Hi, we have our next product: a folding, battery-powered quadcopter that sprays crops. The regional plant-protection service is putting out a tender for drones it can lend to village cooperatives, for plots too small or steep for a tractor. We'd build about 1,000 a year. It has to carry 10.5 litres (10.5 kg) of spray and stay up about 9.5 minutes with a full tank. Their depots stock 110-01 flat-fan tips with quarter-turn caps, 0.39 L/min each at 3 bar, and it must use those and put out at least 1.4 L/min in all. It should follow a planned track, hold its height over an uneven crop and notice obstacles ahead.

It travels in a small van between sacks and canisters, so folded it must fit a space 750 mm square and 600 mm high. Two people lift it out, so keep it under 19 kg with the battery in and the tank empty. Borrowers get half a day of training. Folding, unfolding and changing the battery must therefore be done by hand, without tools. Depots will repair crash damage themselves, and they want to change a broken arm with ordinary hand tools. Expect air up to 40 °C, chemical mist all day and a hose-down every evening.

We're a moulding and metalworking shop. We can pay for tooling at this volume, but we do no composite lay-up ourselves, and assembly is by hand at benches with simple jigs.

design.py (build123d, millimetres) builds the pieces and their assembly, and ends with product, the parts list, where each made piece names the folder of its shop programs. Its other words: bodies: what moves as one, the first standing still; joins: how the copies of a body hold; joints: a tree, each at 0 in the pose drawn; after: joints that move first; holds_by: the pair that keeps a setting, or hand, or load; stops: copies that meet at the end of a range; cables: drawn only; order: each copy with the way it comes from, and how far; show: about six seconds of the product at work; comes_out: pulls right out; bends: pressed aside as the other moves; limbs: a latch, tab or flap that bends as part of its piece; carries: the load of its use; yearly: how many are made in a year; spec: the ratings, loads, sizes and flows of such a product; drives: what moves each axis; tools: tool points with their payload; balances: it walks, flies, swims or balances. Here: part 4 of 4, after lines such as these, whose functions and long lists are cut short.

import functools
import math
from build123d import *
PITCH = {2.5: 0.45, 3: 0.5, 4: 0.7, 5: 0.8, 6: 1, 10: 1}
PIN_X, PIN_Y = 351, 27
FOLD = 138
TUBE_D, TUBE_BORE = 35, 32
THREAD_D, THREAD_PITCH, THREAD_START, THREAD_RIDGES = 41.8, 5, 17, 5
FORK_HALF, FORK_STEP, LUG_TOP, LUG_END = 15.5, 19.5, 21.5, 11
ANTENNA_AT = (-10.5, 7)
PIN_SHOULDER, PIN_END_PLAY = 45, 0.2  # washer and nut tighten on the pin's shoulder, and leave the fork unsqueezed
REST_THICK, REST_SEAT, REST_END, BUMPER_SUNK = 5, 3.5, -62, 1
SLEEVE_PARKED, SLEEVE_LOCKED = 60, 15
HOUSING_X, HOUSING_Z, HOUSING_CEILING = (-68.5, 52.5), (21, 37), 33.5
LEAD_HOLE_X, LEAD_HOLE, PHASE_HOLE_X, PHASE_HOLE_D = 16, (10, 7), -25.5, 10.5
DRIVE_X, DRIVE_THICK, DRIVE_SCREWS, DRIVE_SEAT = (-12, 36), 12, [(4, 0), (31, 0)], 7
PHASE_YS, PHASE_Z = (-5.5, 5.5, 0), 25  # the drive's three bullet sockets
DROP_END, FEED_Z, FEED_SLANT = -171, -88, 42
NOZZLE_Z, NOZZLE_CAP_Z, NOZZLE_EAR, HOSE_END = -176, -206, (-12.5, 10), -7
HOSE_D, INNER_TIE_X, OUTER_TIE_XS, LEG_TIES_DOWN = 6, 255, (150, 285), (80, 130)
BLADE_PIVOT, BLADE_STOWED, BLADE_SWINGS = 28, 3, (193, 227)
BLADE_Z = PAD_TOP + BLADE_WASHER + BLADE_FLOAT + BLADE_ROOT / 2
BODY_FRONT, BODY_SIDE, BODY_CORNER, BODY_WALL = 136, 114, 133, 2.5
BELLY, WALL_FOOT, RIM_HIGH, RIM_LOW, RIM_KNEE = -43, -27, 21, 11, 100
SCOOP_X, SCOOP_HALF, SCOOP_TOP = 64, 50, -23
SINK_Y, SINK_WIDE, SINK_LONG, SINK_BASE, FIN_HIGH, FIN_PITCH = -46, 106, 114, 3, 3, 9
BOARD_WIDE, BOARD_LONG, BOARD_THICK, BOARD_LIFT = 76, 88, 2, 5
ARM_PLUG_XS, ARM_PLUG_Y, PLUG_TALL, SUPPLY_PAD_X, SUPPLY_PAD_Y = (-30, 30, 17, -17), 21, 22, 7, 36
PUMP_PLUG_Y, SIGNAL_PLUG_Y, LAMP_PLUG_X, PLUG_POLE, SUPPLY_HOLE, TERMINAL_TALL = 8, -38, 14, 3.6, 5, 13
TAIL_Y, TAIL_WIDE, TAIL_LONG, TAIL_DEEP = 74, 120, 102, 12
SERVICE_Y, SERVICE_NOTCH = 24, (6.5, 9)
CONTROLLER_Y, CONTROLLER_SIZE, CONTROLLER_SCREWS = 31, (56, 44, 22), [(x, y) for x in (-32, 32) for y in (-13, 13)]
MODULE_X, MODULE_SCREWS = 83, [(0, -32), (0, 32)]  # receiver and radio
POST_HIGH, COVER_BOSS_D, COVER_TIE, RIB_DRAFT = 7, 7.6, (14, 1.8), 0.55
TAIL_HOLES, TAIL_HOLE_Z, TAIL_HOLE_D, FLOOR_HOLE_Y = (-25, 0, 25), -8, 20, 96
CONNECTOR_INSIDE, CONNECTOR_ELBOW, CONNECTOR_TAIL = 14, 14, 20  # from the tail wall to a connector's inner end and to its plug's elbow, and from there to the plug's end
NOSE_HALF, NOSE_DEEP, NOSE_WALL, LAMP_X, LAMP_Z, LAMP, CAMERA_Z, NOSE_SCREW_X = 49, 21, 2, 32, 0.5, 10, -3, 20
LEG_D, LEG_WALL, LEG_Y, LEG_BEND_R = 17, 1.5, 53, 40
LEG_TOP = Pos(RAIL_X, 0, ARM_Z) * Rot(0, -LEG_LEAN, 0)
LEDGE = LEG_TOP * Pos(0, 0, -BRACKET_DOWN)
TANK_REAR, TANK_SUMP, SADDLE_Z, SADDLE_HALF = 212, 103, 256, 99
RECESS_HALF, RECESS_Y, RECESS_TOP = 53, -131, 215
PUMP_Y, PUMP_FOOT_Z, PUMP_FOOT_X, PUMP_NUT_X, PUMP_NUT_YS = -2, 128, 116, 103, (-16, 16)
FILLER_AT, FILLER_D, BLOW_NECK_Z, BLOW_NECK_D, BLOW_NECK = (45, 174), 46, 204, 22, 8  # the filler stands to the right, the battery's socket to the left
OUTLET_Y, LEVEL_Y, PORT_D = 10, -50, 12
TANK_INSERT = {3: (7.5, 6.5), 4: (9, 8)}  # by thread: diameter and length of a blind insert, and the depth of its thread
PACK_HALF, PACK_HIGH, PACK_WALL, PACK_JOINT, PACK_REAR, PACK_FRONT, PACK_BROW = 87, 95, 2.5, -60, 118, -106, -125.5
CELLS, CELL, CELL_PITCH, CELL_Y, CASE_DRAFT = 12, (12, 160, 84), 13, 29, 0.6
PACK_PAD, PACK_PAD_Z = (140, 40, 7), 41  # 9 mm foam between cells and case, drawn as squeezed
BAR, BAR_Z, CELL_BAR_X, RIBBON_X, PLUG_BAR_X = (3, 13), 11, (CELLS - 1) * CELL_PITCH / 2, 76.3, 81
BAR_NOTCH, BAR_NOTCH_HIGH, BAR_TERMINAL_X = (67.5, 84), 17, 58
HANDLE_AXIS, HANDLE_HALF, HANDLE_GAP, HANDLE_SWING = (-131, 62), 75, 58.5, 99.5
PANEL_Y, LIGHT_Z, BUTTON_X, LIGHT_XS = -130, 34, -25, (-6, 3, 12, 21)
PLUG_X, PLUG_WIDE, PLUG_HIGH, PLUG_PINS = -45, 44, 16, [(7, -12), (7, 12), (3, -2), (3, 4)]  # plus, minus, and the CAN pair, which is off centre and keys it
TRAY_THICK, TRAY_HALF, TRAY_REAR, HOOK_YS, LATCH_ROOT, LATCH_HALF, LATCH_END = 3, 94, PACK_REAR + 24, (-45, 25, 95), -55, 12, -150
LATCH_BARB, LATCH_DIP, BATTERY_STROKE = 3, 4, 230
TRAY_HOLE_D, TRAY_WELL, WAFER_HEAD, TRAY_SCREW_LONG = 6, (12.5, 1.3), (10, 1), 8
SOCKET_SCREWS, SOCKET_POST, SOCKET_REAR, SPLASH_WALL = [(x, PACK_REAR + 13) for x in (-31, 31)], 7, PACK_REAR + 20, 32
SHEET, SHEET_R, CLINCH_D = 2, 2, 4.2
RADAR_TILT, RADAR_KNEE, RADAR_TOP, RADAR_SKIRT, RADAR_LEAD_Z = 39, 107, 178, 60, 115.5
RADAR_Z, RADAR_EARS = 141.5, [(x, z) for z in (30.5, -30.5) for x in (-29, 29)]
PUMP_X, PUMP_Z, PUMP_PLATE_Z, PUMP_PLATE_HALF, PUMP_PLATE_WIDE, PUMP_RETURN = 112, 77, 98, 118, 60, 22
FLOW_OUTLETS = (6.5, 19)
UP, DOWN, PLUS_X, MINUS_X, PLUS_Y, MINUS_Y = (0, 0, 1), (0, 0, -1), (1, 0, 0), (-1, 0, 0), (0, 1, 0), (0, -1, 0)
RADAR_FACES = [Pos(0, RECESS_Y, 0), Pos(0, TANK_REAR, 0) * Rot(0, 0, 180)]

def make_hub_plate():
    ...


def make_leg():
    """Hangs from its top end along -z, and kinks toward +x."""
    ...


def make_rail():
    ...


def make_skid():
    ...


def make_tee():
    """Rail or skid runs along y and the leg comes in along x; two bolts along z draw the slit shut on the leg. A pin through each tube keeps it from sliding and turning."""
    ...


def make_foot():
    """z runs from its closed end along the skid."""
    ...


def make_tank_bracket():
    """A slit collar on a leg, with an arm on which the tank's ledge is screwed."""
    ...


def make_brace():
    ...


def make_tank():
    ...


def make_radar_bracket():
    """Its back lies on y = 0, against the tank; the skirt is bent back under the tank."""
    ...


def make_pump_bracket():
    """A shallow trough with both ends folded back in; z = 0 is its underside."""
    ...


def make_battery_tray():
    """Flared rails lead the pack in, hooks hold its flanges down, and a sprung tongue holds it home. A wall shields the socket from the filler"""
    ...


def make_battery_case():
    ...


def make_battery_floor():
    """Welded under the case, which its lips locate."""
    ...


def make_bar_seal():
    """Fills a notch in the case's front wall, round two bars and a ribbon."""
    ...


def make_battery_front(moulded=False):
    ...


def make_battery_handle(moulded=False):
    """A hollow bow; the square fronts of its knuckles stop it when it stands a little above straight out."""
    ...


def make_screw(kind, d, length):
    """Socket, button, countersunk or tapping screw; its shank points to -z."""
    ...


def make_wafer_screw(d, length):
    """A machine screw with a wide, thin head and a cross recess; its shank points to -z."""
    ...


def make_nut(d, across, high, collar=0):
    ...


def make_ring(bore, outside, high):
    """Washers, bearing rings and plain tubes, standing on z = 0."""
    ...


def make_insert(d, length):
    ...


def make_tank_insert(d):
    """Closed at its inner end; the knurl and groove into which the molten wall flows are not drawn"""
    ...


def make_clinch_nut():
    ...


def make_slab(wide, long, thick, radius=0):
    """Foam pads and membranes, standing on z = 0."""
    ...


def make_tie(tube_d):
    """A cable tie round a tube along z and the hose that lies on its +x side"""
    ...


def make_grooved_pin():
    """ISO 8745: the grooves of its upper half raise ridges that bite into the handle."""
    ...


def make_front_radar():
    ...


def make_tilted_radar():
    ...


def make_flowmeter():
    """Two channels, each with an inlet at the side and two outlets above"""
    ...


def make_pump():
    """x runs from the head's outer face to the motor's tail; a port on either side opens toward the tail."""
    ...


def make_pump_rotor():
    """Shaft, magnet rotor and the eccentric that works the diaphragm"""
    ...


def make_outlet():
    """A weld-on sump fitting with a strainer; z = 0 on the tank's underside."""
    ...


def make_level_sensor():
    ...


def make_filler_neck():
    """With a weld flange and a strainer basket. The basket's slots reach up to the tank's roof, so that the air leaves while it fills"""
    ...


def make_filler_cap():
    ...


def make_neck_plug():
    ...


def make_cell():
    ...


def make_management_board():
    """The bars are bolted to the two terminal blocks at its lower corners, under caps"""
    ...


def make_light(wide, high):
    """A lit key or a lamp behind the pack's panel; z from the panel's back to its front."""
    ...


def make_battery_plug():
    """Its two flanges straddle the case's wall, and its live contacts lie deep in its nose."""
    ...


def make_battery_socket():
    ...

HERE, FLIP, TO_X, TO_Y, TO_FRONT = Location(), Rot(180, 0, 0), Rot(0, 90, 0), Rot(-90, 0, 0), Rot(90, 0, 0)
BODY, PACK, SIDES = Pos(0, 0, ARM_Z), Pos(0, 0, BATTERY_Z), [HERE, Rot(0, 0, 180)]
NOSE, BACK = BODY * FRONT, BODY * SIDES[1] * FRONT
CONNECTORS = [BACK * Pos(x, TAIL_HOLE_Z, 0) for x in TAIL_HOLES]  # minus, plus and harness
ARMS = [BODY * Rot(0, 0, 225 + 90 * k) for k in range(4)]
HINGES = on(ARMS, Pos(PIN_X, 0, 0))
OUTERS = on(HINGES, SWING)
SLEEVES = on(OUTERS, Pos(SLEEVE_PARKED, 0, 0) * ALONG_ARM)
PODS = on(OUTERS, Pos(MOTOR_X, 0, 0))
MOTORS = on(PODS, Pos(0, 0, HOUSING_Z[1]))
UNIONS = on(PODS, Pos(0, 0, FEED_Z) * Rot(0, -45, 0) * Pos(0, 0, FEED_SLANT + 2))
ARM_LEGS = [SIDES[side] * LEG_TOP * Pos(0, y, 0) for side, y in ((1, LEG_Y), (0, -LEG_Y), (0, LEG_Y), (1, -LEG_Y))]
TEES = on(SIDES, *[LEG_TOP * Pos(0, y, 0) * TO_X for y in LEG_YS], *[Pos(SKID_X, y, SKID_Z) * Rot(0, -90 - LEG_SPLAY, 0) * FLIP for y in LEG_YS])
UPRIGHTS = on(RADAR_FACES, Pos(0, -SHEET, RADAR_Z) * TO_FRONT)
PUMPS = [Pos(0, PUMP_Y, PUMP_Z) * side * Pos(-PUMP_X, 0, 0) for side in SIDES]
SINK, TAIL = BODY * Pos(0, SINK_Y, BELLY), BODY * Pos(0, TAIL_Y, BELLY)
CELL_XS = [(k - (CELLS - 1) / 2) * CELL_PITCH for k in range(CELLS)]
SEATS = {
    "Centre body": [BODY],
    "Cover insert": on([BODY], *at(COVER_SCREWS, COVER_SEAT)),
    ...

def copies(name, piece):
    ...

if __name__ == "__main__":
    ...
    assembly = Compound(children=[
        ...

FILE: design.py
        *copies("Hub plate", make_hub_plate()),  # Hub plate
        *copies("Hub washer", make_ring(5.3, 10, 1)),  # Hub washer
        *copies("Blade screw", make_screw("ISO7380", 5, 25)),  # Blade screw
        *copies("Rail", make_rail()),  # Rail
        *copies("Leg", make_leg()),  # Leg
        *copies("Skid", make_skid()),  # Skid
        *copies("Tee", make_tee()),  # Tee
        *copies("Leg pin", make_ring(1.8, 3.06, 20)),  # Leg pin
        *copies("Run pin", make_ring(1.8, 3.06, 20)),  # Run pin
        *copies("Leg tie", make_tie(LEG_D)),  # Leg tie
        *copies("Tee bolt", make_screw("ISO4762", 3, 14)),  # Tee bolt
        *copies("Tee nut", make_nut(3, 5.5, 2.4, 1.6)),  # Tee nut
        *copies("Foot", make_foot()),  # Foot
        *copies("Tank bracket", make_tank_bracket()),  # Tank bracket
        *copies("Brace", make_brace()),  # Brace
        *copies("Brace screw", make_screw("ISO7380", 3, 20)),  # Brace screw
        *copies("Tank screw", make_screw("ISO4762", 4, 25)),  # Tank screw
        *copies("Tank", make_tank()),  # Tank
        *copies("Tank insert M3", make_tank_insert(3)),  # Tank insert M3
        *copies("Tank insert M4", make_tank_insert(4)),  # Tank insert M4
        *copies("Filler neck", make_filler_neck()),  # Filler neck
        *copies("Filler cap", make_filler_cap()),  # Filler cap
        *copies("Neck plug", make_neck_plug()),  # Neck plug
        *copies("Outlet", make_outlet()),  # Outlet
        *copies("Level sensor", make_level_sensor()),  # Level sensor
        *copies("Pump bracket", make_pump_bracket()),  # Pump bracket
        *copies("Pump nut", make_clinch_nut()),  # Pump nut
        *copies("Bracket screw", make_screw("ISO4762", 4, 8)),  # Bracket screw
        *copies("Pump", make_pump()),  # Pump
        *copies("Pump rotor", make_pump_rotor()),  # Pump rotor
        *copies("Pump screw", make_screw("ISO4762", 3, 8)),  # Pump screw
        *copies("Radar bracket", make_radar_bracket()),  # Radar bracket
        *copies("Radar nut", make_clinch_nut()),  # Radar nut
        *copies("Fixing screw", make_screw("ISO7380", 3, 8)),  # Fixing screw
        *copies("Front radar", make_front_radar()),  # Front radar
        *copies("Flowmeter", make_flowmeter()),  # Flowmeter
        *copies("Ear screw", make_screw("ISO4762", 3, 10)),  # Ear screw
        *copies("Tilted radar", make_tilted_radar()),  # Tilted radar
        *copies("Radar screw", make_screw("ISO4762", 3, 8)),  # Radar screw
        *copies("Battery tray", make_battery_tray()),  # Battery tray
        *copies("Tray screw", make_wafer_screw(4, TRAY_SCREW_LONG)),  # Tray screw
        *copies("Battery socket", make_battery_socket()),  # Battery socket
        *copies("Socket screw", make_screw("TAPPING", 2.9, 9.5)),  # Socket screw
        *copies("Battery case", make_battery_case()),  # Battery case
        *copies("Battery floor", make_battery_floor()),  # Battery floor
        *copies("Battery front", make_battery_front()),  # Battery front
        *copies("Pack insert", make_insert(3, 6)),  # Pack insert
        *copies("Pack screw", make_screw("ISO4762", 3, 8)),  # Pack screw
        *copies("Cell", make_cell()),  # Cell
        *copies("Cell pad", make_slab(CELL_PITCH - CELL[0], CELL[1] - 4, CELL[2])),  # Cell pad
        *copies("Pack pad", make_slab(*PACK_PAD)),  # Pack pad
        *copies("Bar seal", make_bar_seal()),  # Bar seal
        *copies("Slot patch", make_slab(12, 36, 0.3, 2)),  # Slot patch
        *copies("Management board", make_management_board()),  # Management board
        *copies("Battery plug", make_battery_plug()),  # Battery plug
        *copies("Power key", make_light(11, 11)),  # Power key
        *copies("Charge lamp", make_light(3, 9)),  # Charge lamp
        *copies("Battery handle", make_battery_handle()),  # Battery handle
        *copies("Handle pin", make_grooved_pin()),  # Handle pin
    ])


# ---------------------------------------------------------------- the product

def names(piece, k=None, share=4):
    """The copies of a piece; with k, those of the k-th arm (or side, with share=2)."""
    count = len(SEATS[piece])
    return [f"{piece}-{n + 1}" for n in (range(count) if k is None else range(k * count // share, (k + 1) * count // share))]


def each(pieces, k=None, share=4):
    return [copy for piece in pieces for copy in names(piece, k, share)]


def joined(piece, host, how):
    """Every copy of a piece, joined to its share of the host's copies."""
    pieces, hosts = names(piece), names(host)
    return [[copy, hosts[n * len(hosts) // len(pieces)], how] for n, copy in enumerate(pieces)]


def point(frame, *xyz):
    return [round(v, 3) for v in (frame * Pos(*xyz)).position]


def way(frame, direction=UP):
    return [round(v, 5) for v in (frame * Pos(*direction)).position - frame.position]


def put(piece, k=None, direction=UP, travel=40, share=4):
    """Steps that bring a piece's copies in from a direction of their own."""
    steps = {}
    for copy in names(piece, k, share):
        steps.setdefault(tuple(way(SEATS[piece][int(copy.rpartition("-")[2]) - 1], direction)), []).append(copy)
    return [{"put": together, "from": list(source), "travel": travel} for source, together in steps.items()]

def fit(together, frame, direction, travel):
    return [{"put": together, "from": way(frame, direction), "travel": travel}]


def group(name, steps, frame, direction, travel):
    return [{"group": name, "steps": steps}, *fit(["@" + name], frame, direction, travel)]


def motor_steps(k):
    rings = list(zip(names("Bearing outer ring", k), names("Bearing inner ring", k)))
    bell = put("Motor bell", k) + put("Magnet ring", k, DOWN) + put("Motor shaft", k)
    return (put("Motor base", k) + fit(list(rings[0]), HERE, DOWN, 20) + put("Bearing spacer", k) + fit(list(rings[1]), HERE, UP, 20) + put("Lead bush", k) + put("Stator", k)
            + group(f"bell {k + 1}", bell, HERE, UP, 50) + put("Shaft washer", k) + put("Shaft screw", k))


def outer_arm_steps(k):
    pod = put("Drive housing", k) + group(f"motor {k + 1}", motor_steps(k), HERE, UP, 30) + put("Motor screw", k) + put("Motor drive", k, DOWN) + put("Drive screw", k)
    pod += put("Inner lid", k, DOWN) + put("Outer lid", k, DOWN)
    sleeve = put("Lock sleeve", k) + [{"put": names("Sleeve ring", k), "in_place": "opened"}]
    return (put("Outer tube", k) + put("Tube liner", k, PLUS_X) + put("Moving hinge", k, MINUS_X) + put("Sleeve shoe", k, PLUS_Y) + put("Plug dowel", k) + put("Hinge bush", k) + put("Plug bush", k, DOWN)
            + group(f"sleeve {k + 1}", sleeve, OUTERS[k], PLUS_X, 400) + put("Slot grommet", k) + put("Motor clamp", k, PLUS_X, 100) + put("Nozzle saddle", k, PLUS_X, 70) + group(f"pod {k + 1}", pod, HERE, UP, 30) + put("Clamp screw", k) + put("Saddle screw", k)
            + put("Drop socket", k, DOWN) + put("Drop screw", k) + put("Drop tube", k, DOWN, 50) + put("Nozzle clamp", k, DOWN) + put("Nozzle nut", k) + put("Nozzle bolt", k)
            + fit(each(["Nozzle body", "Nozzle tip", "Nozzle cap"], k), HERE, DOWN, 20) + [{"put": names("Feed hose", k), "in_place": "threaded"}]
            + fit(each(["Union", "Union collet"], k), UNIONS[k], UP, 16))


def side_frame_steps(s):
    tees = names("Tee", s, 2)
    return (put("Leg", s, share=2) + fit(names("Tank bracket", s, 2), SIDES[s] * LEG_TOP, UP, 260) + fit(tees[:2], TEES[4 * s], MINUS_X, 40) + fit(tees[2:], TEES[4 * s + 2], MINUS_X, 40)
            + put("Leg pin", s, travel=25, share=2) + put("Rail", s, PLUS_Y, 190, 2) + put("Skid", s, PLUS_Y, 310, 2) + put("Run pin", s, travel=25, share=2)
            + put("Tee nut", s, share=2) + put("Tee bolt", s, share=2) + put("Foot", s, DOWN, 120, 2) + put("Brace", s, share=2) + put("Brace screw", s, share=2))


def blade_copy(k, n):
    return names(("Blade CW", "Blade CCW")[k % 2], k // 2, 2)[n]


def blade_steps(k, n):
    """The blades of a rotor are weighed and paired within 0.1 g."""
    steps = fit([blade_copy(k, n)], HERE, UP, 40) + fit([names("Blade bush", k)[n]], HERE, UP, 20) + fit([names("Friction ring", k)[n]], HERE, DOWN, 20)
    return group(f"blade {k + 1}{'ab'[n]}", steps, HERE, UP, 40)


def lower_clamp_steps(k):
    return group(f"root clamp {k + 1}", fit([f"Root clamp {'BA'[k % 2]}-{k + 1}"], HERE, UP, 30) + put("Root nut", k), HERE, DOWN, 22)


TANK_STEPS = (put("Tank") + put("Tank insert M3", travel=15) + put("Tank insert M4", travel=15) + fit(each(["Filler neck", "Filler cap"]), HERE, UP, 50) + put("Neck plug") + put("Outlet", None, DOWN)
              + put("Level sensor", None, DOWN) + group("pump bracket", put("Pump bracket") + put("Pump nut", travel=10), HERE, DOWN, 40) + put("Bracket screw", travel=50) + fit(each(["Pump", "Pump rotor"], 0, 2), HERE, DOWN, 30)
              + fit(each(["Pump", "Pump rotor"], 1, 2), HERE, DOWN, 30) + put("Pump screw")
              + [step for s in range(2) for step in group(f"radar bracket {s + 1}", put("Radar bracket", s, share=2) + put("Radar nut", s, travel=10, share=2), RADAR_FACES[s], MINUS_Y, 80)]
              + put("Fixing screw") + put("Front radar") + put("Flowmeter") + put("Ear screw") + put("Tilted radar") + put("Radar screw")
              + put("Battery tray") + put("Tray screw") + put("Battery socket") + put("Socket screw")
              + [step for s in range(2) for step in group(f"side frame {s + 1}", side_frame_steps(s), SIDES[s] * LEDGE, PLUS_X, 60)] + put("Tank screw"))
FRONT_STEPS = put("Battery front") + put("Power key", None, DOWN, 70) + put("Charge lamp", None, DOWN, 70) + put("Slot patch", travel=50)
# The cells are linked, and the bars laid to the plug, on the open floor. The case comes down over them; the bars are then bolted to the board, and the front is screwed on from outside.
CELL_STEPS = [step for n, cell in enumerate(names("Cell")) for copy in [cell, *names("Cell pad")[n:n + 1]] for step in fit([copy], HERE, UP, 90)]
PACK_STEPS = (put("Battery floor") + CELL_STEPS + put("Pack pad") + fit(each(["Bar seal", "Battery plug"]), HERE, UP, 100) + group("pack case", put("Battery case") + put("Pack insert"), HERE, UP, 100)
              + put("Management board", None, MINUS_Y) + group("pack front", FRONT_STEPS, HERE, MINUS_Y, 40) + put("Pack screw", travel=75) + put("Battery handle", None, MINUS_Y) + put("Handle pin", travel=45))
NOSE_STEPS = put("Nose") + put("Camera", None, DOWN) + put("Lamp", None, DOWN) + put("Nose gasket", None, DOWN)
BOARD_STEPS = put("Distribution board") + put("Arm plug") + put("Supply terminal")
TAIL_STEPS = put("Tail box") + put("Pump driver") + put("Service socket")
FRAME_STEPS = fit(["Arm frame-1"], HERE, UP, 40) + fit(["Arm frame-2"], HERE, UP, 40) + put("Frame nut") + put("Frame bolt")
UPPER_HALVES = [f"Root clamp {'AB'[k % 2]}-{k + 1}" for k in range(4)]
# The arm frame's bolts are run in loosely, and tightened when the tubes and their dowels are in.
ORDER = (put("Centre body") + put("Cover insert") + put("Vent patch", travel=10) + put("Grille") + put("Grille screw") + group("nose", NOSE_STEPS, NOSE, UP, 30) + put("Nose screw", travel=15)
         + put("Belly gasket", None, DOWN) + put("Belly plate", None, DOWN) + put("Belly screw") + put("Gap pad", travel=70) + put("Board spacer", travel=70)
         + group("board", BOARD_STEPS, HERE, UP, 70) + put("Board screw", travel=70)
         + group("tail", TAIL_STEPS, HERE, DOWN, 30) + put("Tail screw") + put("Tail grommet") + put("Supply connector") + put("Harness connector") + put("Connector nut", travel=20)
         + group("arm frame", FRAME_STEPS, HERE, UP, 60) + put("Frame screw") + put("Arm grommet") + put("Inner tube", None, PLUS_X, 70) + put("Frame dowel") + put("Tube bush", travel=12)
         + fit(UPPER_HALVES, HERE, UP, 30) + group("undercarriage", TANK_STEPS, HERE, DOWN, 80)
         + [step for k in range(4) for step in lower_clamp_steps(k)] + put("Root screw")
         + [step for k in range(4) for step in group(f"hinge {k + 1}", put("Fixed hinge", k) + put("Socket bush", k, DOWN, 50), ARMS[k], PLUS_X, 40)] + put("Socket dowel") + put("Pinch screw")
         + [step for k in range(4) for step in group(f"outer arm {k + 1}", outer_arm_steps(k), OUTERS[k], MINUS_Y, 120) + put("Hinge screw", k, travel=60)]
         + [step for k in range(4) for step in group(f"rest {k + 1}", put("Arm rest", k) + put("Bumper", k, DOWN), HERE, DOWN, 30)]
         + put("Hinge washer") + put("Hinge nut") + put("Rod antenna") + put("RTK antenna") + put("Compass") + [{"put": names(piece), "in_place": "tied"} for piece in ("Leg tie", "Inner tie", "Outer tie")]
         + [{"put": names(piece), "path": [[0, 0, 0.5], [inward, 0, 0], [0, 0, 50]]} for piece, inward in (("RTK receiver", 50), ("Radio", -50))]
         + put("Flight controller", travel=70) + put("Module screw", travel=60) + put("Cover gasket") + put("Top cover") + put("Cover screw")
         + put("Pivot sleeve") + [step for k in range(4) for step in fit(names("Blade washer", k)[:2], HERE, UP, 20)]
         + [step for k in range(4) for n in ((1, 0), (0, 1))[k % 2] for step in blade_steps(k, n)]
         + [step for k in range(4) for step in fit(names("Blade washer", k)[2:], HERE, UP, 20)] + put("Hub plate") + put("Hub washer") + put("Blade screw")
         + group("battery", PACK_STEPS, HERE, MINUS_Y, 2 * BATTERY_STROKE))


DECK = BELLY + BODY_WALL + POST_HIGH + CONTROLLER_SIZE[2]  # the flight controller's lid


def stops(body, frame, *points):
    return [(body, (frame * Pos(*p)).position) for p in points]


def lead(d, finish, route):
    """A cable through the corners of a route, each rounded; a third entry is a corner's own radius."""
    through = [[route[0][0], route[0][1], (route[1][1] - route[0][1]).normalized()]]
    for before, corner, after in zip(route, route[1:], route[2:]):
        into, out = (corner[1] - before[1]).normalized(), (after[1] - corner[1]).normalized()
        reach = (corner[2] if len(corner) > 2 else 3.4 * d) * math.tan(math.radians(into.get_angle(out)) / 2)
        through += [[corner[0], corner[1] - into * reach, into], [after[0], corner[1] + out * reach, out]] if reach > 0.5 else [[corner[0], corner[1], out]]
    through.append([route[-1][0], route[-1][1], (route[-1][1] - route[-2][1]).normalized()])
    return {"d": d, "finish": finish, "through": [[body, [round(v, 2) for v in p], [round(v, 4) for v in heading]] for body, p, heading in through]}


def round_hinge(k, y, z):
    """The loop round the hinge pin, for a lead that lies at y, z in both tubes."""
    radius = PIN_Y - y
    return [("frame", (HINGES[k] * Pos(radius * math.tan(math.radians(FOLD / 2)), y, z)).position, radius)]


def inside(*points):
    return stops("frame", BODY, *points)


def to_harness(n):
    """Up the tank's left rear, clear of the filler, into the harness plug; n places a lead in the bundle."""
    x, y = ((0, 0), *[(4.2 * math.cos(k * math.tau / 7), 4.2 * math.sin(k * math.tau / 7)) for k in range(7)])[n]
    return stops("frame", CONNECTORS[2], (x, -CONNECTOR_TAIL - 22, CONNECTOR_ELBOW + y), (x, -CONNECTOR_TAIL, CONNECTOR_ELBOW + y))


def under_the_tank(n):
    return stops("frame", HERE, (-30 - 4 * n, 62, 91), (-56 - 4 * n, 175, 122), (-58 - 4 * n, TANK_REAR + 8, 131), (-58 - 4 * n, TANK_REAR + 8, 275)) + to_harness(n)


def hose(k):
    """From the flowmeter round the tank, up a leg and under the arm, all outside."""
    side, rear, body = (-1, 1, 1, -1)[k], k > 1, f"arm {k + 1}"
    outlet, rise, on_leg, under = -side * FLOW_OUTLETS[rear], (76, 66)[rear], -(LEG_D + HOSE_D) / 2, -(TUBE_D + HOSE_D) / 2
    route = stops("frame", UPRIGHTS[1], (outlet, 25, 15), (outlet, rise, 15)) + stops("frame", HERE, (side * 92, TANK_REAR + 17, RADAR_Z + rise), (side * 146, 135, (232, 244)[rear]))
    route += stops("frame", ARM_LEGS[k], (on_leg, 0, (-196, -182)[rear]), (on_leg, 0, -52)) + stops("frame", ARMS[k], (215, 0, under), (INNER_TIE_X + 20, 0, under))
    route += stops("frame", HINGES[k], (0, PIN_Y + 8, -72)) + stops(body, OUTERS[k], (80, 5, -62), (OUTER_TIE_XS[0] - 15, 0, under))
    route += stops(body, PODS[k], (FEED_Z - under, 0, under)) + stops(body, UNIONS[k], (0, 0, 2))
    return lead(HOSE_D, "black plastic", route)


def arm_cables(k):
    """Power and signal leads, twisted together, and the leads of antennas, compasses and phases"""
    arm, pod, hinge, body = ARMS[k], PODS[k], HINGES[k], f"arm {k + 1}"
    plug_x, plug_top = ARM_PLUG_XS[k], BELLY + BOARD_LIFT + BOARD_THICK + PLUG_TALL
    to_drive = lambda y, z, x: round_hinge(k, y, z) + stops(body, pod, (LEAD_HOLE_X + x, y, z), (LEAD_HOLE_X + x, y, HOUSING_CEILING - DRIVE_THICK))
    cables = []
    for y, dy in ((-2.2, -PLUG_POLE), (2.2, PLUG_POLE)):
        start = inside((plug_x, SINK_Y + ARM_PLUG_Y + dy, plug_top), (plug_x, SINK_Y + ARM_PLUG_Y + dy, 3.5))
        cables.append(lead(4, "black silicone", start + stops("frame", arm, (66, y, 3.5), (130, y, -1.2)) + to_drive(y, -1.2, 4)))
    side = math.copysign(1, plug_x)
    cables.append(lead(2, "black plastic", inside((side * 12, 20 + 3 * k, DECK), (side * 12, 20 + 3 * k, 8)) + stops("frame", arm, (62, 0, 8), (130, 0, 2.6)) + to_drive(0, 2.6, -2)))
    # A stiff braided sleeve guards the three round the hinge. As the arm opens it slides back into the outer tube, where the leads lie loose and take up its 65 mm.
    cables.append(lead(9, "black plastic", stops("frame", hinge, (-45, 0, 0)) + round_hinge(k, 0, 0) + stops(body, OUTERS[k], (60, 0, 0))))
    module, y = SCOOP_TOP + BODY_WALL + POST_HIGH, (-15, -5, 15, 5)[k]
    receiver, radio = [inside((x, y, module + top), (x, y, 12), (x / 4, y, 12)) for x, top in ((-MODULE_X, 14), (MODULE_X, 16))]
    compass = inside((side * 20, CONTROLLER_Y + y, DECK), (side * 20, CONTROLLER_Y + y, 12))
    for start, z, top in ((compass if k % 2 else receiver, 7, LUG_TOP), (radio, -7, -LUG_TOP - REST_THICK)):
        cables.append(lead(1.8, "black plastic", start + stops("frame", arm, (55, ANTENNA_AT[1], z)) + stops("frame", hinge, (*ANTENNA_AT, z), (*ANTENNA_AT, top))))
    for (x, y), socket_y in zip(((-1.1, -1.8), (-1.1, 1.8), (2, 0)), PHASE_YS):
        phase = stops(body, pod, (PHASE_HOLE_X + x, y, HOUSING_Z[1] + 15), (PHASE_HOLE_X + x, y, PHASE_Z), (DRIVE_X[0], socket_y, PHASE_Z))
        cables.append(lead(3.5, "black silicone", [phase[0], (*phase[1], 10.6), phase[2]]))
    return cables + [hose(k)]


def tank_cables():
    """Hoses of the pumps, and the leads of pumps, radars and sensors, which end in the harness plug"""
    cables = []
    for n, side in enumerate((1, -1)):
        port, front, rear = side * (PUMP_X - 12), PUMP_Y - 25, PUMP_Y + 25
        cables.append(lead(HOSE_D, "black plastic", stops("frame", HERE, (side * 4, OUTLET_Y, TANK_SUMP - 14), (side * 26, OUTLET_Y, TANK_SUMP - 14), (side * 49, rear, PUMP_Z), (port, rear, PUMP_Z))))
        cables.append(lead(HOSE_D, "black plastic", stops("frame", HERE, (port, front, PUMP_Z), (side * 22, front, PUMP_Z), (side * 22, 55, PUMP_Z - 3), (side * 46, 160, RADAR_Z - 19), (side * 46, TANK_REAR + 10, RADAR_Z - 19))))
        power = stops("frame", HERE, (side * (PUMP_X - 66), PUMP_Y, PUMP_Z - 8), (side * 30, PUMP_Y, PUMP_Z - 8), (side * 30, 30, PUMP_Z - 8))
        cables.append(lead(3.5, "black rubber", power + under_the_tank(4 + n)))
    front, rear = SEATS["Tilted radar"]
    routes = [stops("frame", HERE, (0, RECESS_Y - SHEET, RADAR_LEAD_Z), (0, -124, RADAR_LEAD_Z - 1), (-12, -100, 102), (-26, -72, 93), (-30, 20, 93)) + under_the_tank(0),
              stops("frame", front, (-61, 0, 7), (-72, 0, 7), (-72, 0, -16)) + stops("frame", HERE, (-45, -70, 88), (-34, -40, 93), (-34, 20, 93)) + under_the_tank(1),
              stops("frame", HERE, (0, LEVEL_Y, TANK_SUMP - 9), (0, LEVEL_Y, 80), (-38, -36, 91), (-38, 20, 93)) + under_the_tank(2),
              stops("frame", rear, (-61, 0, 7), (-72, 0, 7), (-72, 0, -24)) + under_the_tank(3)[2:],
              stops("frame", UPRIGHTS[1], (30, 25, 14), (30, 45, 14), (50, 100, 6), (50, 135, 6)) + to_harness(6),
              stops("frame", PACK, (PLUG_X, SOCKET_REAR - 8, 22), (PLUG_X, SOCKET_REAR - 8, 70)) + to_harness(7)]
    return cables + [lead(3, "black rubber", route) for route in routes]


def supply_cables():
    """Leads from the battery socket to the tail's connectors, and those within the body"""
    board, cables = BELLY + BOARD_LIFT + BOARD_THICK, []
    socket_y, pad_y, harness = SOCKET_REAR - 8, SINK_Y + SUPPLY_PAD_Y, CONNECTORS[2]
    for side, connector in zip((1, -1), CONNECTORS):
        rise = stops("frame", PACK, (PLUG_X + side * 13, socket_y, 22), (PLUG_X + side * 13, socket_y, 48))
        cables.append(lead(6, "black silicone", rise + stops("frame", connector, (0, -CONNECTOR_TAIL - 18, CONNECTOR_ELBOW), (0, -CONNECTOR_TAIL, CONNECTOR_ELBOW))))
        inner = stops("frame", connector, (0, 0, -CONNECTOR_INSIDE), (0, 0, -CONNECTOR_INSIDE - 12))
        cables.append(lead(6, "black silicone", inner + inside((side * SUPPLY_PAD_X, 70, 2), (side * SUPPLY_PAD_X, pad_y, 2), (side * SUPPLY_PAD_X, pad_y, board + TERMINAL_TALL))))
        pump = stops("frame", harness, (side * 2, -2, -CONNECTOR_INSIDE), (side * 2, -2, -CONNECTOR_INSIDE - 10))
        cables.append(lead(3.5, "black rubber", pump + inside((side * 3, FLOOR_HOLE_Y - 5, -16), (side * 3, FLOOR_HOLE_Y - 5, BELLY - 3))))
        lamp = stops("frame", NOSE, (side * LAMP_X, 0, NOSE_DEEP - 10), (side * LAMP_X, 0, -20))
        cables.append(lead(2, "black plastic", lamp + inside((side * LAMP_PLUG_X, SINK_Y + SIGNAL_PLUG_Y, -6), (side * LAMP_PLUG_X, SINK_Y + SIGNAL_PLUG_Y, board))))
        module = SCOOP_TOP + BODY_WALL + POST_HIGH + 7
        for dz, colour in ((-3, "black"), (0, "red"), (3, "white")):  # return, supply and data
            route = inside((side * (MODULE_X - 16), 18, module + dz), (side * 52, 18, module + dz), (side * 42, CONTROLLER_Y, DECK - 8 + dz), (side * CONTROLLER_SIZE[0] / 2, CONTROLLER_Y, DECK - 8 + dz))
            cables.append(lead(2, colour + " plastic", route))
    sensors = stops("frame", harness, (0, 3, -CONNECTOR_INSIDE), (0, 3, -CONNECTOR_INSIDE - 15))
    cables.append(lead(4.5, "black plastic", sensors + inside((-22, 75, 6), (-22, CONTROLLER_Y + 15, 6), (-22, CONTROLLER_Y + 15, DECK))))
    cables.append(lead(3, "black plastic", stops("frame", NOSE, (0, CAMERA_Z, NOSE_DEEP - 15), (0, CAMERA_Z, -50)) + inside((20, -30, 10), (48, -18, -5), (MODULE_X - 16, -18, -5))))
    cables.append(lead(3, "white plastic", inside((0, SINK_Y + SIGNAL_PLUG_Y, board), (0, SINK_Y + SIGNAL_PLUG_Y, 0), (0, 20, 0), (0, 20, DECK))))
    cables.append(lead(3, "red plastic", inside((0, SINK_Y + PUMP_PLUG_Y, board), (0, SINK_Y + PUMP_PLUG_Y, -6), (0, FLOOR_HOLE_Y, -6), (0, FLOOR_HOLE_Y, BELLY - 3))))
    cables.append(lead(2, "white plastic", inside((-14, CONTROLLER_Y + 18, DECK), (-14, CONTROLLER_Y + 18, DECK + 8), (-5, FLOOR_HOLE_Y + 1, DECK + 8), (-5, FLOOR_HOLE_Y + 1, BELLY - 3))))
    service = stops("frame", TAIL, (10 - TAIL_WIDE / 2, SERVICE_Y, -5), (-46, SERVICE_Y, -5), (-40, SERVICE_Y - 2, -1.5), (-5, FLOOR_HOLE_Y + 4 - TAIL_Y, -1.5))
    cables.append(lead(2, "black plastic", service + inside((3, FLOOR_HOLE_Y + 4, BELLY - 1.5), (3, FLOOR_HOLE_Y + 4, DECK + 8), (14, CONTROLLER_Y + 18, DECK + 8), (14, CONTROLLER_Y + 18, DECK))))
    return cables


def pack_cables():
    """Sleeved links join the cells in series, and insulated bars lead through the protection board to the plug; each is drawn by its thickness. Thin leads go to key and lamps"""
    tabs, board, top, behind = CELL_Y - CELL[1] / 2, PACK_JOINT - 14, PACK_WALL + CELL[2] + 1, PACK_REAR - 5.5
    routes = [(2, "copper", (CELL_XS[k], tabs - 1, z), (CELL_XS[k + 1], tabs - 1, z)) for k in range(CELLS - 1) for z in [(68, BAR_Z)[k % 2]]]
    for side, colour in ((-1, "red"), (1, "black")):  # plus lies toward -x, as in the socket and on the distribution board
        terminal, outer = side * BAR_TERMINAL_X, side * PLUG_BAR_X
        routes.append((BAR[0], colour + " plastic", (side * CELL_BAR_X, tabs, BAR_Z), (side * CELL_BAR_X, -73, BAR_Z), (terminal, -73, BAR_Z)))
        routes.append((BAR[0], colour + " plastic", (terminal, -83, BAR_Z), (outer, -83, BAR_Z), (outer, behind, BAR_Z), (PLUG_X + side * (PLUG_WIDE / 2 + 3), behind, BAR_Z)))
        # One ribbon takes every cell's voltage to the board, the other the thermistors.
        ribbon, row = side * RIBBON_X, tabs + 12 + 7 * side
        routes.append((1, "white plastic", (-side * CELL_BAR_X, row, top), (ribbon, row, top), (ribbon, tabs - 3.5, top), (ribbon, tabs - 3.5, BAR_Z), (ribbon, -78, BAR_Z), (terminal, -78, BAR_Z)))
    # The CAN pair runs from the plug over the end cell, and through the ribbon's slot to the board.
    x, leaves, over, ahead, enters = -RIBBON_X, BAR_Z + BAR[1] / 2 + 1.5, top + 1.5, tabs - 5, BAR_Z + 3
    routes.append((1, "white plastic", (PLUG_X - PLUG_WIDE / 2 - 3, behind, leaves), (x, behind, leaves), (x, behind, over), (x, ahead, over), (x, ahead, enters), (x, -78, enters), (-BAR_TERMINAL_X, -78, enters)))
    routes += [(1, "white plastic", (x + dx, board, LIGHT_Z), (x + dx, PANEL_Y + PACK_WALL + 4, LIGHT_Z)) for x in (BUTTON_X, *LIGHT_XS) for dx in (-1, 1)]
    return [lead(d, finish, stops("battery", PACK, *points)) for d, finish, *points in routes]


def made(material, finish, *pieces):
    return {piece: {"folder": piece.lower().replace(" ", "_"), "material": material, "finish": finish} for piece in pieces}


def standard(name, *pieces, finish="blackened steel", material="stainless steel 304"):
    return {piece: {"bought": name, "material": material, "finish": finish} for piece in pieces}


def unit(name, material, finish, grams, *threads):
    entry = {"bought": name, "material": material, "finish": finish, "grams": grams}
    return {**entry, "threads": [{"male": male, "d": d, "pitch": pitch, "from": [0, 0, z0], "to": [0, 0, z1]} for male, d, pitch, z0, z1 in threads]} if threads else entry


DARK, PAINT, ANODISED, CARBON = "#333335 plastic", "#38383a paint", "#2e2e30 anodised", "#2b2b2d plastic"
NOZZLE_SET, MOTOR_SET = "anti-drip nozzle with bayonet cap and 110-01 flat-spray tip", "frameless outrunner motor 8123, 100 rpm/V, 44 V 2100 W"
PUMP_SET, FILLER_SET, UNION_SET = "brushless motor 48 V 25 W with diaphragm pump head, 4 bar, FKM seals", "weld-on filler neck with strainer and vented cap", "push-in union for 6 mm hose"
FILLER_THREAD = (FILLER_D + 4, 3, 5, 18)  # diameter, pitch, from and to
PIECES = {
    **made("PA6-GF30", DARK, "Centre body", "Lock sleeve", "Arm rest", "Drop socket", "Nozzle clamp", "Blade CW", "Blade CCW", "Tee", "Battery tray", "Battery handle"),
    **made("ASA", DARK, "Top cover", "Nose", "Grille", "Sleeve shoe"),
    **made("PC", DARK, "Inner lid", "Outer lid"),
    **made("PC-ABS V0", DARK, "Battery case", "Battery floor", "Battery front"),
    **made("aluminium A380", PAINT, "Root clamp A", "Root clamp B", "Arm frame", "Fixed hinge", "Moving hinge", "Drive housing", "Motor base", "Motor bell", "Tail box"),
    **made("aluminium 6063-T6", ANODISED, "Motor clamp", "Nozzle saddle", "Belly plate", "Tank bracket"),
    **made("aluminium 6061-T6", ANODISED, "Hub plate", "Brace", "Leg", "Rail", "Skid"),
    **made("aluminium 6061-T6", "aluminium", "Bearing spacer"),
    **made("aluminium 5052-H32", ANODISED, "Radar bracket", "Pump bracket"),
    **made("stainless steel 303", "stainless steel", "Motor shaft", "Pivot sleeve"),
    **made("HDPE", "#e4e4e4 plastic", "Tank"),
    **made("rubber EPDM", "black rubber", "Foot", "Bar seal"),
    **made("foam", "black rubber", "Belly gasket", "Nose gasket"),
    **made("FR4", "green plastic", "Distribution board"),
    # Screws other than shoulder screws are blackened A2 stainless; each screw in a metal thread has a thread-locking patch, and all nuts but the clinched ones a nylon insert.
    **standard("ISO4762 M2.5x8", "Drop screw"),
    **standard("ISO4762 M3x6", "Board screw"),
    **standard("ISO4762 M3x8", "Cover screw", "Pump screw", "Radar screw", "Pack screw"),
    **standard("ISO7380 M3x8", "Frame screw", "Fixing screw"),
    **standard("ISO4762 M3x10", "Clamp screw", "Drive screw", "Ear screw"),
    **standard("ISO4762 M3x12", "Pinch screw", "Saddle screw", "Nozzle bolt"),
    **standard("ISO4762 M3x14", "Tee bolt"),
    **standard("ISO4762 M4x8", "Bracket screw"),
    **standard("ISO4762 M4x20", "Frame bolt", "Root screw"),
    **standard("ISO4762 M4x25", "Tank screw"),
    **standard("ISO7380 M3x20", "Brace screw"),
    **standard("ISO7380 M5x10", "Shaft screw"),
    **standard("ISO7380 M5x25", "Blade screw"),
    **standard("ISO10642 M4x10", "Motor screw"),
    **standard("TAPPING 2.2x9.5", "Grille screw"),
    **standard("TAPPING 2.9x9.5", "Belly screw", "Module screw", "Socket screw"),
    **standard("TAPPING 2.9x13", "Nose screw"),
    **standard("TAPPING 2.9x19", "Tail screw"),
    **standard("ISO10511 M3", "Tee nut", "Nozzle nut"),
    **standard("ISO10511 M4", "Frame nut", "Root nut"),
    **standard("ISO7040 M5", "Hinge nut"),
    **standard("ISO7089 M5", "Hinge washer", "Hub washer"),
    **standard("ISO2338 4x6", "Frame dowel", "Socket dowel", "Plug dowel"),
    **standard("CLINCH M3", "Pump nut", "Radar nut"),
    **standard("INSERT M3x6", "Cover insert", "Pack insert", finish="brass", material="brass C360"),
    **standard("BEARING 6901", "Bearing outer ring", "Bearing inner ring", finish="steel", material="bearing steel 100Cr6"),
    **standard("ORING 35x1.5", "Sleeve ring", finish="black rubber", material="rubber EPDM"),
    **standard("ORING 15x1.5", "Friction ring", finish="black rubber", material="rubber EPDM"),
    **standard("FOOT 10x4", "Bumper", finish="black rubber", material="rubber EPDM"),
    "Handle pin": unit("ISO 8745 grooved pin 4 x 40", "stainless steel 303", "blackened steel", 4),
    **dict.fromkeys(("Leg pin", "Run pin"), unit("ISO 8752 spring pin 3 x 20", "stainless spring steel 301", "blackened steel", 0.7)),
    "Hinge screw": unit("ISO 7379 shoulder screw 6 x 45, M5, class 12.9, zinc-flake coated", "alloy steel 42CrMo4", "blackened steel", 14, (True, 5, 0.8, -PIN_SHOULDER, -PIN_SHOULDER - 9.5)),
    "Tray screw": unit("wafer-head machine screw M4 x 8, head 10 x 1, cross recess", "stainless steel 304", "blackened steel", 1.3, (True, 4, PITCH[4], 0, -TRAY_SCREW_LONG)),
    "Blade bush": unit("wrapped bronze bush 10 x 12 x 8, PTFE-lined", "phosphor bronze", "brass", 2.3),
    "Hinge bush": unit("flanged bronze bush 6 x 8 x 8", "phosphor bronze", "brass", 2),
    "Blade washer": unit("PTFE thrust washer 10 x 20 x 0.5", "PTFE", DARK, 0.3),
    "Shaft washer": unit("large washer 5.3 x 15 x 1.2", "stainless steel 304", "steel", 1.5),
    "Board spacer": unit("hexagon spacer M3 x 5, male and female", "brass C360", "brass", 1, (True, 3, 0.5, 0, -SINK_BASE), (False, 3, 0.5, 5, 0.4)),
    "Tank insert M3": unit("blind knurled heat-set insert M3", "stainless steel 303", "steel", 2.2, (False, 3, 0.5, 0, -TANK_INSERT[3][1])),
    "Tank insert M4": unit("blind knurled heat-set insert M4", "stainless steel 303", "steel", 3.7, (False, 4, 0.7, 0, -TANK_INSERT[4][1])),
    "Arm grommet": unit("rubber grommet for a 35 tube in a 37.5 hole", "rubber EPDM", "black rubber", 2),
    "Tail grommet": unit("rubber grommet 18 in a 20 hole", "rubber EPDM", "black rubber", 1),  # the silicone that seals and grips the leads in it is not drawn
    "Tube bush": unit("rubber tube-end bush 32 with slit membrane", "rubber EPDM", "black rubber", 4),
    **dict.fromkeys(("Socket bush", "Plug bush"), unit("rubber edge bush 20 in a 24 hole", "rubber EPDM", "black rubber", 0.6)),
    "Slot grommet": unit("oval rubber grommet for a 20 x 14 slot", "rubber EPDM", "black rubber", 0.4),
    **dict.fromkeys(("Inner tie", "Outer tie"), {**unit("cable tie 3.6 x 150", "PA6", CARBON, 0.6), "flexible": True}),
    "Leg tie": {**unit("cable tie 3.6 x 100", "PA6", CARBON, 0.4), "flexible": True},
    "Cover gasket": unit("self-adhesive closed-cell EPDM foam strip 3.5 x 3", "foam", "black rubber", 2),
    "Vent patch": unit("self-adhesive breather membrane 22 x 12 on a polyester carrier", "PET", "black plastic", 0.1),
    "Slot patch": unit("self-adhesive breather membrane 36 x 12 on a polyester carrier", "PET", "#14a060 plastic", 0.2),
    "Cell pad": unit("self-adhesive cell compression foam 156 x 84 x 1.5", "foam", "grey rubber", 2),  # drawn as squeezed to 1
    "Pack pad": unit("self-adhesive closed-cell foam pad 140 x 40 x 9", "foam", "black rubber", 5),
    "Gap pad": unit("self-adhesive thermal gap pad 66 x 22 x 6", "silicone", "grey rubber", 18),
    "Lead bush": unit("rubber bush 8.2 in a 10.5 hole", "rubber EPDM", "black rubber", 0.3),
    # The arm tubes have a clear glass ply inside and outside, which keeps their carbon off the aluminium; their holes are reamed in one jig with the notch, and sealed with resin.
    "Inner tube": unit("roll-wrapped carbon tube 35 x 32 x 255 with glass barrier plies, drilled", "carbon fibre", CARBON, 63),
    "Outer tube": unit("roll-wrapped carbon tube 35 x 32 x 431 with glass barrier plies, drilled and notched", "carbon fibre", CARBON, 106),
    "Tube liner": unit("roll-wrapped carbon tube 31.8 x 28 x 14, ground and chamfered", "carbon fibre", CARBON, 3.6),
    "Drop tube": unit("roll-wrapped carbon tube 16 x 14 x 146, drilled and chamfered", "carbon fibre", CARBON, 11),
    "Feed hose": {**unit("polyurethane hose 6 x 4", "TPU", "#d8d8d8 plastic", 2.4), "flexible": True},
    "Union": unit(UNION_SET, "acetal (POM)", DARK, 4),
    "Union collet": unit(UNION_SET, "acetal (POM)", "#2f55a8 plastic", 0.3),
    "Nozzle body": unit(NOZZLE_SET, "acetal (POM)", DARK, 26, (True, 10, 1, 0, 5)),
    "Nozzle cap": unit(NOZZLE_SET, "acetal (POM)", "#1f9463 plastic", 8),
    "Nozzle tip": unit(NOZZLE_SET, "acetal (POM)", "#1a6b4a plastic", 3),
    "Stator": unit(MOTOR_SET, "electrical steel M270-35A", "copper", 414),
    "Magnet ring": unit(MOTOR_SET, "mild steel S235", "steel", 190),
    "Motor drive": unit("potted sensorless motor drive 60 V 80 A with 100 V transistors and capacitors", "FR4", "black plastic", 75),
    "Arm plug": unit("XT60 socket with its plug, 60 A", "PA6", "yellow plastic", 7),
    "Supply terminal": unit("M5 board stud terminal 200 A with lug and lock nut", "brass C360", "brass", 7),
    "Supply connector": unit("keyed single-pole bulkhead connector 200 A with its angled plug, IP67", "PBT-GF30 V0", "black plastic", 24, (True, TAIL_HOLE_D, 1, 0, -9)),
    "Harness connector": unit("keyed 32-pole bulkhead connector 5 A with its angled plug, IP67", "PBT-GF30 V0", "black plastic", 20, (True, TAIL_HOLE_D, 1, 0, -9)),
    "Connector nut": unit("slotted ring nut M20 x 1", "PBT-GF30", "black plastic", 1, (False, TAIL_HOLE_D, 1, 0, 4)),
    "Flight controller": unit("damped flight controller with two inertial units, 5 V 3 W", "aluminium 6061-T6", "#8c1d1d paint", 110),
    "RTK receiver": unit("dual-antenna RTK receiver for position and heading, 24 V 2 W", "aluminium 6061-T6", "grey paint", 55),
    "Radio": unit("control and video radio, 24 V 4 W", "aluminium 6061-T6", "grey paint", 70),
    "Pump driver": unit("potted two-channel pump driver 60 V 3 A with 100 V transistors and capacitors", "FR4", "black plastic", 55),
    "Service socket": unit("sealed USB-C socket", "PBT-GF30", "black plastic", 3),
    "Camera": unit("14 mm camera 24 V 1 W", "ABS", "#b8b8ae plastic", 5),
    "Lamp": unit("white LED lamp module 24 V 1 W", "PC", "#a8a8a8 plastic", 2),
    "RTK antenna": unit("helical satellite antenna on an M6 stud", "ASA", DARK, 20, (True, 6, 1, 0, -6)),
    "Compass": unit("compass with stand-by satellite receiver on an M6 stud, CAN, 5 V 0.4 W", "ASA", DARK, 20, (True, 6, 1, 0, -6)),
    "Rod antenna": unit("2.4 GHz rod antenna on an M6 stud", "ASA", DARK, 9, (True, 6, 1, 0, -10)),
    "Front radar": unit("77 GHz obstacle radar 24 V 2 W, IP67", "PBT-GF30", "#454547 plastic", 90),
    "Tilted radar": unit("77 GHz terrain radar 24 V 2 W, IP67", "PBT-GF30", "#4c4c4e plastic", 115),
    "Flowmeter": unit("two-channel flowmeter 24 V 0.5 W", "PPS-GF40", DARK, 130),
    "Pump": unit(PUMP_SET, "PA6-GF30", "#3c3c3e plastic", 240),
    "Pump rotor": unit(PUMP_SET, "stainless steel 420", "steel", 55),
    "Outlet": unit("weld-on sump outlet with screw-in strainer", "HDPE", DARK, 6),
    "Level sensor": unit("screw-in level switch 5 V 0.1 W with weld-on boss", "HDPE", DARK, 10),
    "Neck plug": unit("weld-on plug 22", "HDPE", "#e4e4e4 plastic", 2),
    "Filler neck": unit(FILLER_SET, "HDPE", "#e4e4e4 plastic", 20, (True, *FILLER_THREAD)),
    "Filler cap": unit(FILLER_SET, "PP", DARK, 15, (False, *FILLER_THREAD)),
    "Cell": unit("lithium polymer pouch cell 3.7 V 16 Ah, 15 C", "PA6", "aluminium", 343),
    "Management board": unit("potted 12-cell protection board 200 A with fuse, balancer, thermistors, switch and CAN", "FR4", "#14633f plastic", 130),
    "Battery plug": unit("keyed blind-mate battery plug 200 A with shrouded contacts and lip seal", "PBT-GF30 V0", "black plastic", 30),
    "Battery socket": unit("floating battery socket 200 A with precharge", "PBT-GF30 V0", "black plastic", 45),
    "Power key": unit("lit power key", "PC", "#12e08c plastic", 2),
    "Charge lamp": unit("green LED bar 3 x 9", "PC", "#12e08c plastic", 0.4),
}

ARM_PIECES = ["Moving hinge", "Hinge bush", "Outer tube", "Tube liner", "Plug bush", "Sleeve shoe", "Plug dowel", "Slot grommet", "Outer tie",
              "Motor clamp", "Nozzle saddle", "Drive housing", "Inner lid", "Outer lid", "Motor drive", "Drive screw", "Clamp screw", "Saddle screw", "Drop socket", "Drop screw", "Drop tube",
              "Nozzle clamp", "Nozzle bolt", "Nozzle nut", "Nozzle body", "Nozzle tip", "Nozzle cap", "Feed hose", "Union", "Union collet", "Motor base", "Motor screw", "Lead bush", "Stator", "Bearing outer ring"]
ROTOR_PIECES = ["Bearing inner ring", "Bearing spacer", "Motor bell", "Magnet ring", "Motor shaft", "Shaft washer", "Shaft screw", "Pivot sleeve", "Blade washer", "Hub plate", "Hub washer", "Blade screw"]
PACK_PIECES = ["Battery case", "Battery floor", "Battery front", "Pack insert", "Pack screw", "Cell", "Cell pad", "Pack pad", "Bar seal", "Slot patch", "Management board", "Battery plug", "Power key", "Charge lamp"]
NUMBERS = range(1, 5)
LOCK_TURN = -360 * (SLEEVE_PARKED - SLEEVE_LOCKED) / THREAD_PITCH


def arm_joints(k):
    n, opened = k + 1, {f"fold {k + 1}": -FOLD}
    joints = [{"name": f"fold {n}", "type": "hinge", "on": "frame", "moves": f"arm {n}", "at": point(HINGES[k], 0, PIN_Y, 0), "axis": UP, "range": [-FOLD, 0],
               "holds_by": [f"Bumper-{n % 4 + 1}", f"Motor clamp-{n}"]},
              {"name": f"lock {n}", "type": "screw", "pitch": THREAD_PITCH, "on": f"arm {n}", "moves": f"sleeve {n}", "at": point(SLEEVES[k], 0, 0, 0), "axis": way(SLEEVES[k]),
               "range": [LOCK_TURN, 0], "after": opened, "holds_by": [f"Sleeve ring-{n}", f"Outer tube-{n}"]},
              {"name": f"rotor {n}", "type": "hinge", "on": f"arm {n}", "moves": f"rotor {n}", "at": point(MOTORS[k], 0, 0, 0), "axis": UP, "after": opened}]
    for b, (letter, side) in enumerate((("a", -1), ("b", 1))):
        joints.append({"name": f"blade {n}{letter}", "type": "hinge", "on": f"rotor {n}", "moves": f"blade {n}{letter}", "at": point(MOTORS[k], 0, side * BLADE_PIVOT, BLADE_Z),
                       "axis": [0, 0, -side], "range": [0, BLADE_SWINGS[(k + b) % 2]], "after": opened, "holds_by": [names("Friction ring", k)[b], names("Blade washer", k)[b]]})
    return joints


product = {
    "name": "Folding crop-spraying quadcopter, 10.5 L",
    "yearly": 1000,
    "balances": True,
    "pieces": PIECES,
    "bodies": {"frame": ["Centre body-1"],
               **{f"arm {k + 1}": each(ARM_PIECES, k) for k in range(4)},
               **{f"sleeve {k + 1}": each(["Lock sleeve", "Sleeve ring"], k) for k in range(4)},
               **{f"rotor {k + 1}": each(ROTOR_PIECES, k) for k in range(4)},
               **{f"blade {k + 1}{letter}": [blade_copy(k, b), names("Blade bush", k)[b], names("Friction ring", k)[b]] for k in range(4) for b, letter in enumerate("ab")},
               **{f"pump {n}": [f"Pump rotor-{n}"] for n in (1, 2)},
               "filler cap": ["Filler cap-1"], "battery": each(PACK_PIECES), "handle": each(["Battery handle", "Handle pin"])},
    "joins": [join for row in (
        ("Cover gasket", "Centre body", "glue"), ("Vent patch", "Centre body", "glue"), ("Gap pad", "Belly plate", "glue"), ("Tube bush", "Inner tube", "press"),
        ("Socket dowel", "Fixed hinge", "press"), ("Plug dowel", "Moving hinge", "press"), ("Sleeve shoe", "Outer tube", "glue"), ("Tube liner", "Outer tube", "glue"), ("Nose gasket", "Nose", "glue"),
        ("Socket bush", "Fixed hinge", "glue"), ("Plug bush", "Moving hinge", "glue"), ("Slot grommet", "Outer tube", "glue"), ("Inner lid", "Drive housing", "glue"), ("Outer lid", "Drive housing", "glue"),
        ("Inner tie", "Inner tube", "tie"), ("Outer tie", "Outer tube", "tie"), ("Leg tie", "Leg", "tie"), ("Run pin", "Tee", "press"), ("Supply terminal", "Distribution board", "solder"),
        ("Cell pad", "Cell", "glue"), ("Bar seal", "Battery case", "glue"), ("Slot patch", "Battery front", "glue"),
        ("Leg pin", "Tee", "press"), ("Pump nut", "Pump bracket", "press"), ("Radar nut", "Radar bracket", "press"),
        ("Cover insert", "Centre body", "press"), ("Tail grommet", "Centre body", "press"), ("Arm grommet", "Centre body", "press"),
        ("Camera", "Nose", "glue"), ("Lamp", "Nose", "glue"), ("Pump driver", "Tail box", "glue"), ("Service socket", "Tail box", "glue"), ("Arm plug", "Distribution board", "solder"),
        ("Fixed hinge", "Inner tube", "clamp"), ("Root clamp A", "Inner tube", "clamp"), ("Root clamp B", "Inner tube", "clamp"),
        ("Bumper", "Arm rest", "glue"), ("Moving hinge", "Outer tube", "glue"), ("Hinge bush", "Moving hinge", "press"), ("Motor clamp", "Outer tube", "clamp"),
        ("Drop tube", "Drop socket", "glue"), ("Nozzle clamp", "Drop tube", "clamp"), ("Feed hose", "Nozzle body", "press"), ("Union", "Feed hose", "press"),
        ("Lead bush", "Motor base", "press"), ("Stator", "Motor base", "glue"), ("Bearing outer ring", "Motor base", "press"), ("Bearing inner ring", "Motor shaft", "press"), ("Magnet ring", "Motor bell", "glue"),
        ("Motor shaft", "Motor bell", "press"), ("Tank bracket", "Leg", "clamp"), ("Foot", "Skid", "press"), ("Tank insert M3", "Tank", "press"), ("Tank insert M4", "Tank", "press"),
        ("Filler neck", "Tank", "weld"), ("Neck plug", "Tank", "weld"), ("Outlet", "Tank", "weld"), ("Level sensor", "Tank", "weld"), ("Pack insert", "Battery case", "press"),
        ("Battery floor", "Battery case", "weld"), ("Cell", "Battery floor", "glue"), ("Management board", "Battery case", "glue"), ("Power key", "Battery front", "glue"),
        ("Charge lamp", "Battery front", "glue"), ("Handle pin", "Battery handle", "press")) for join in joined(*row)]
    + [[f"Tee-{n + 1}", tube, "clamp"] for n in range(8) for tube in (f"Leg-{n // 4 * 2 + n % 2 + 1}", f"{'Rail' if n % 4 < 2 else 'Skid'}-{n // 4 + 1}")]
    + [[names(piece, k)[b], blade_copy(k, b), "press"] for piece in ("Blade bush", "Friction ring") for k in range(4) for b in range(2)]
    + [[copy, f"Cell-{n}", "glue"] for copy, n in zip(names("Pack pad"), (1, CELLS, 6, 6, 6, 6))]
    + [[copy, "Arm frame-2", "press"] for copy in names("Frame dowel")]
    + [[half, tube, "clamp"] for half in names("Arm frame") for tube in names("Inner tube")]
    + [[f"Root clamp A-{n}", f"Rail-{1 if n in (2, 3) else 2}", "clamp"] for n in NUMBERS],
    "joints": [joint for k in range(4) for joint in arm_joints(k)]
    + [{"name": f"pump {n + 1}", "type": "hinge", "on": "frame", "moves": f"pump {n + 1}", "at": point(pump, 30, 0, 0), "axis": PLUS_X} for n, pump in enumerate(PUMPS)]
    + [{"name": "filler cap", "type": "screw", "pitch": FILLER_THREAD[1], "on": "frame", "moves": "filler cap", "at": [*FILLER_AT, SADDLE_Z], "axis": UP, "range": [0, 1560], "comes_out": True},
       {"name": "battery", "type": "slide", "on": "frame", "moves": "battery", "at": point(PACK, 0, 0, 0), "axis": MINUS_Y, "range": [0, BATTERY_STROKE], "comes_out": True,
        "after": {"latch": LATCH_DIP}, "holds_by": ["Battery tray-1", "Battery front-1"]},
       {"name": "handle", "type": "hinge", "on": "battery", "moves": "handle", "at": point(PACK, 0, *HANDLE_AXIS), "axis": MINUS_X, "range": [0, HANDLE_SWING], "holds_by": "hand"}],
    "limbs": [{"name": "latch", "of": "Battery tray-1", "box": [[-LATCH_HALF - 1, LATCH_END - 1, -TRAY_THICK - 1], [LATCH_HALF + 1, LATCH_ROOT, 3]], "at": point(PACK, 0, LATCH_ROOT, -TRAY_THICK / 2),
               "axis": PLUS_X, "range": [0, LATCH_DIP]}],
    "stops": [stop for n in NUMBERS for stop in ({"joint": f"fold {n}", "at": 0, "between": [f"Motor clamp-{n}", f"Arm rest-{n % 4 + 1}"]},
                                                 {"joint": f"fold {n}", "at": -FOLD, "between": [f"Outer tube-{n}", f"Fixed hinge-{n}"]},
                                                 {"joint": f"lock {n}", "at": LOCK_TURN, "between": [f"Lock sleeve-{n}", f"Fixed hinge-{n}"]})]
    + [{"joint": "battery", "at": 0, "between": ["Battery floor-1", "Battery tray-1"]}, {"joint": "handle", "at": HANDLE_SWING, "between": ["Battery handle-1", "Battery front-1"]}],
    "bends": [[f"Bumper-{n % 4 + 1}", f"Motor clamp-{n}"] for n in NUMBERS],
    # Direct drive: 0.095 N m an ampere gives 2.5 N m at 26 A and 4.5 N m at 47 A; 100 rpm a volt gives 4400 rpm without load.
    "drives": [{"joint": f"rotor {n}", "by": [f"Stator-{n}", f"Magnet ring-{n}"], "rated": 2.5, "peak": 4.5, "speed": 26400, "brake": False} for n in NUMBERS]
    + [{"joint": f"pump {n}", "by": [f"Pump-{n}", f"Pump rotor-{n}"], "rated": 0.06, "peak": 0.12, "speed": 18000, "brake": False} for n in (1, 2)],
    "tools": [{"on": "Tank-1", "at": [0, 0, 180], "payload_kg": 10.5}],
    "carries": [{"on": ["Tank-1"], "newtons": 103}],
    # Rails
    #   44.4 V (50.4 V full), 81 A in hover, 188 A for seconds: cells, protection board, plug and socket, two 8 AWG leads, the tail's two supply connectors, the studs J1 of the distribution board.
    #   Its surge diode stands off 51 V and clamps at 82 V; every part on this rail bears 100 V.
    #   24 V (0.65 A) and 5 V (0.8 A): the two 1 A step-down converters on the distribution board, behind fuses F2 and F3.
    # Rotor motors 1 to 4: 80 A drive in each pod, fed from J2 to J5 by two 12 AWG leads; three 14 AWG phase leads on bullet plugs; signal lead from the flight controller. No brakes, no encoders.
    # Pumps 1 and 2: pump driver in the tail box, fed from J6 through fuse F1; a three-core lead to each pump through the harness connector; signal lead from the flight controller.
    # Flight controller: J7 (24 V, 5 V and the pack voltage). It feeds and reads the receiver, the radio and two compasses and,
    #   through the tail's harness connector, three radars, flowmeter, level switch and the pack's CAN lead.
    # Lamps: J8 and J9, 24 V. Camera: the radio. Two satellite antennas, 680 apart on a diagonal: the receiver's two inputs. Four rod antennas: the radio.
    # Stop: the radio's stick command stops the drives, and the pack's key opens its transistor switch.
#   On the ground the flight controller also stops the drives once the radio's signal has been lost for a second.
    # Leads of several cores are drawn as one cable, and the small plugs at their ends are not drawn
    # Liquid: sump outlet, pumps, flowmeter, then one hose to each nozzle, tied outside leg and arm; none enters the body.
    "cables": [cable for k in range(4) for cable in arm_cables(k)] + tank_cables() + supply_cables() + pack_cables(),
    "order": ORDER,
    "show": [{"move": {f"fold {n}": -FOLD for n in NUMBERS}, "seconds": 1.8},
             {"move": {**{f"lock {n}": LOCK_TURN for n in NUMBERS}, **{f"blade {n}{letter}": 90 + BLADE_STOWED for n in NUMBERS for letter in "ab"}}, "seconds": 1.4},
             {"move": {**{f"rotor {n}": 1440 * (-1) ** n for n in NUMBERS}, "pump 1": 1440, "pump 2": 1440}, "seconds": 3, "steady": True}],
    "spec": {"grams": 17800, "volts": 44.4, "watts": 3600, "run_hours": 0.16,
             "loads": [{"on": "Hub plate-1", "newtons": 120, "way": UP}],
             "flows": [{"of": "water", "bar": 0, "in": [*FILLER_AT, SADDLE_Z + 12], "out": [-13, OUTLET_Y, TANK_SUMP - 14], "bore": 4},
                       {"of": "water", "bar": 4, "in": point(UNIONS[0], 0, 0, 0), "out": point(PODS[0], 0, 0, NOZZLE_CAP_Z - 19), "bore": 3}]},
}
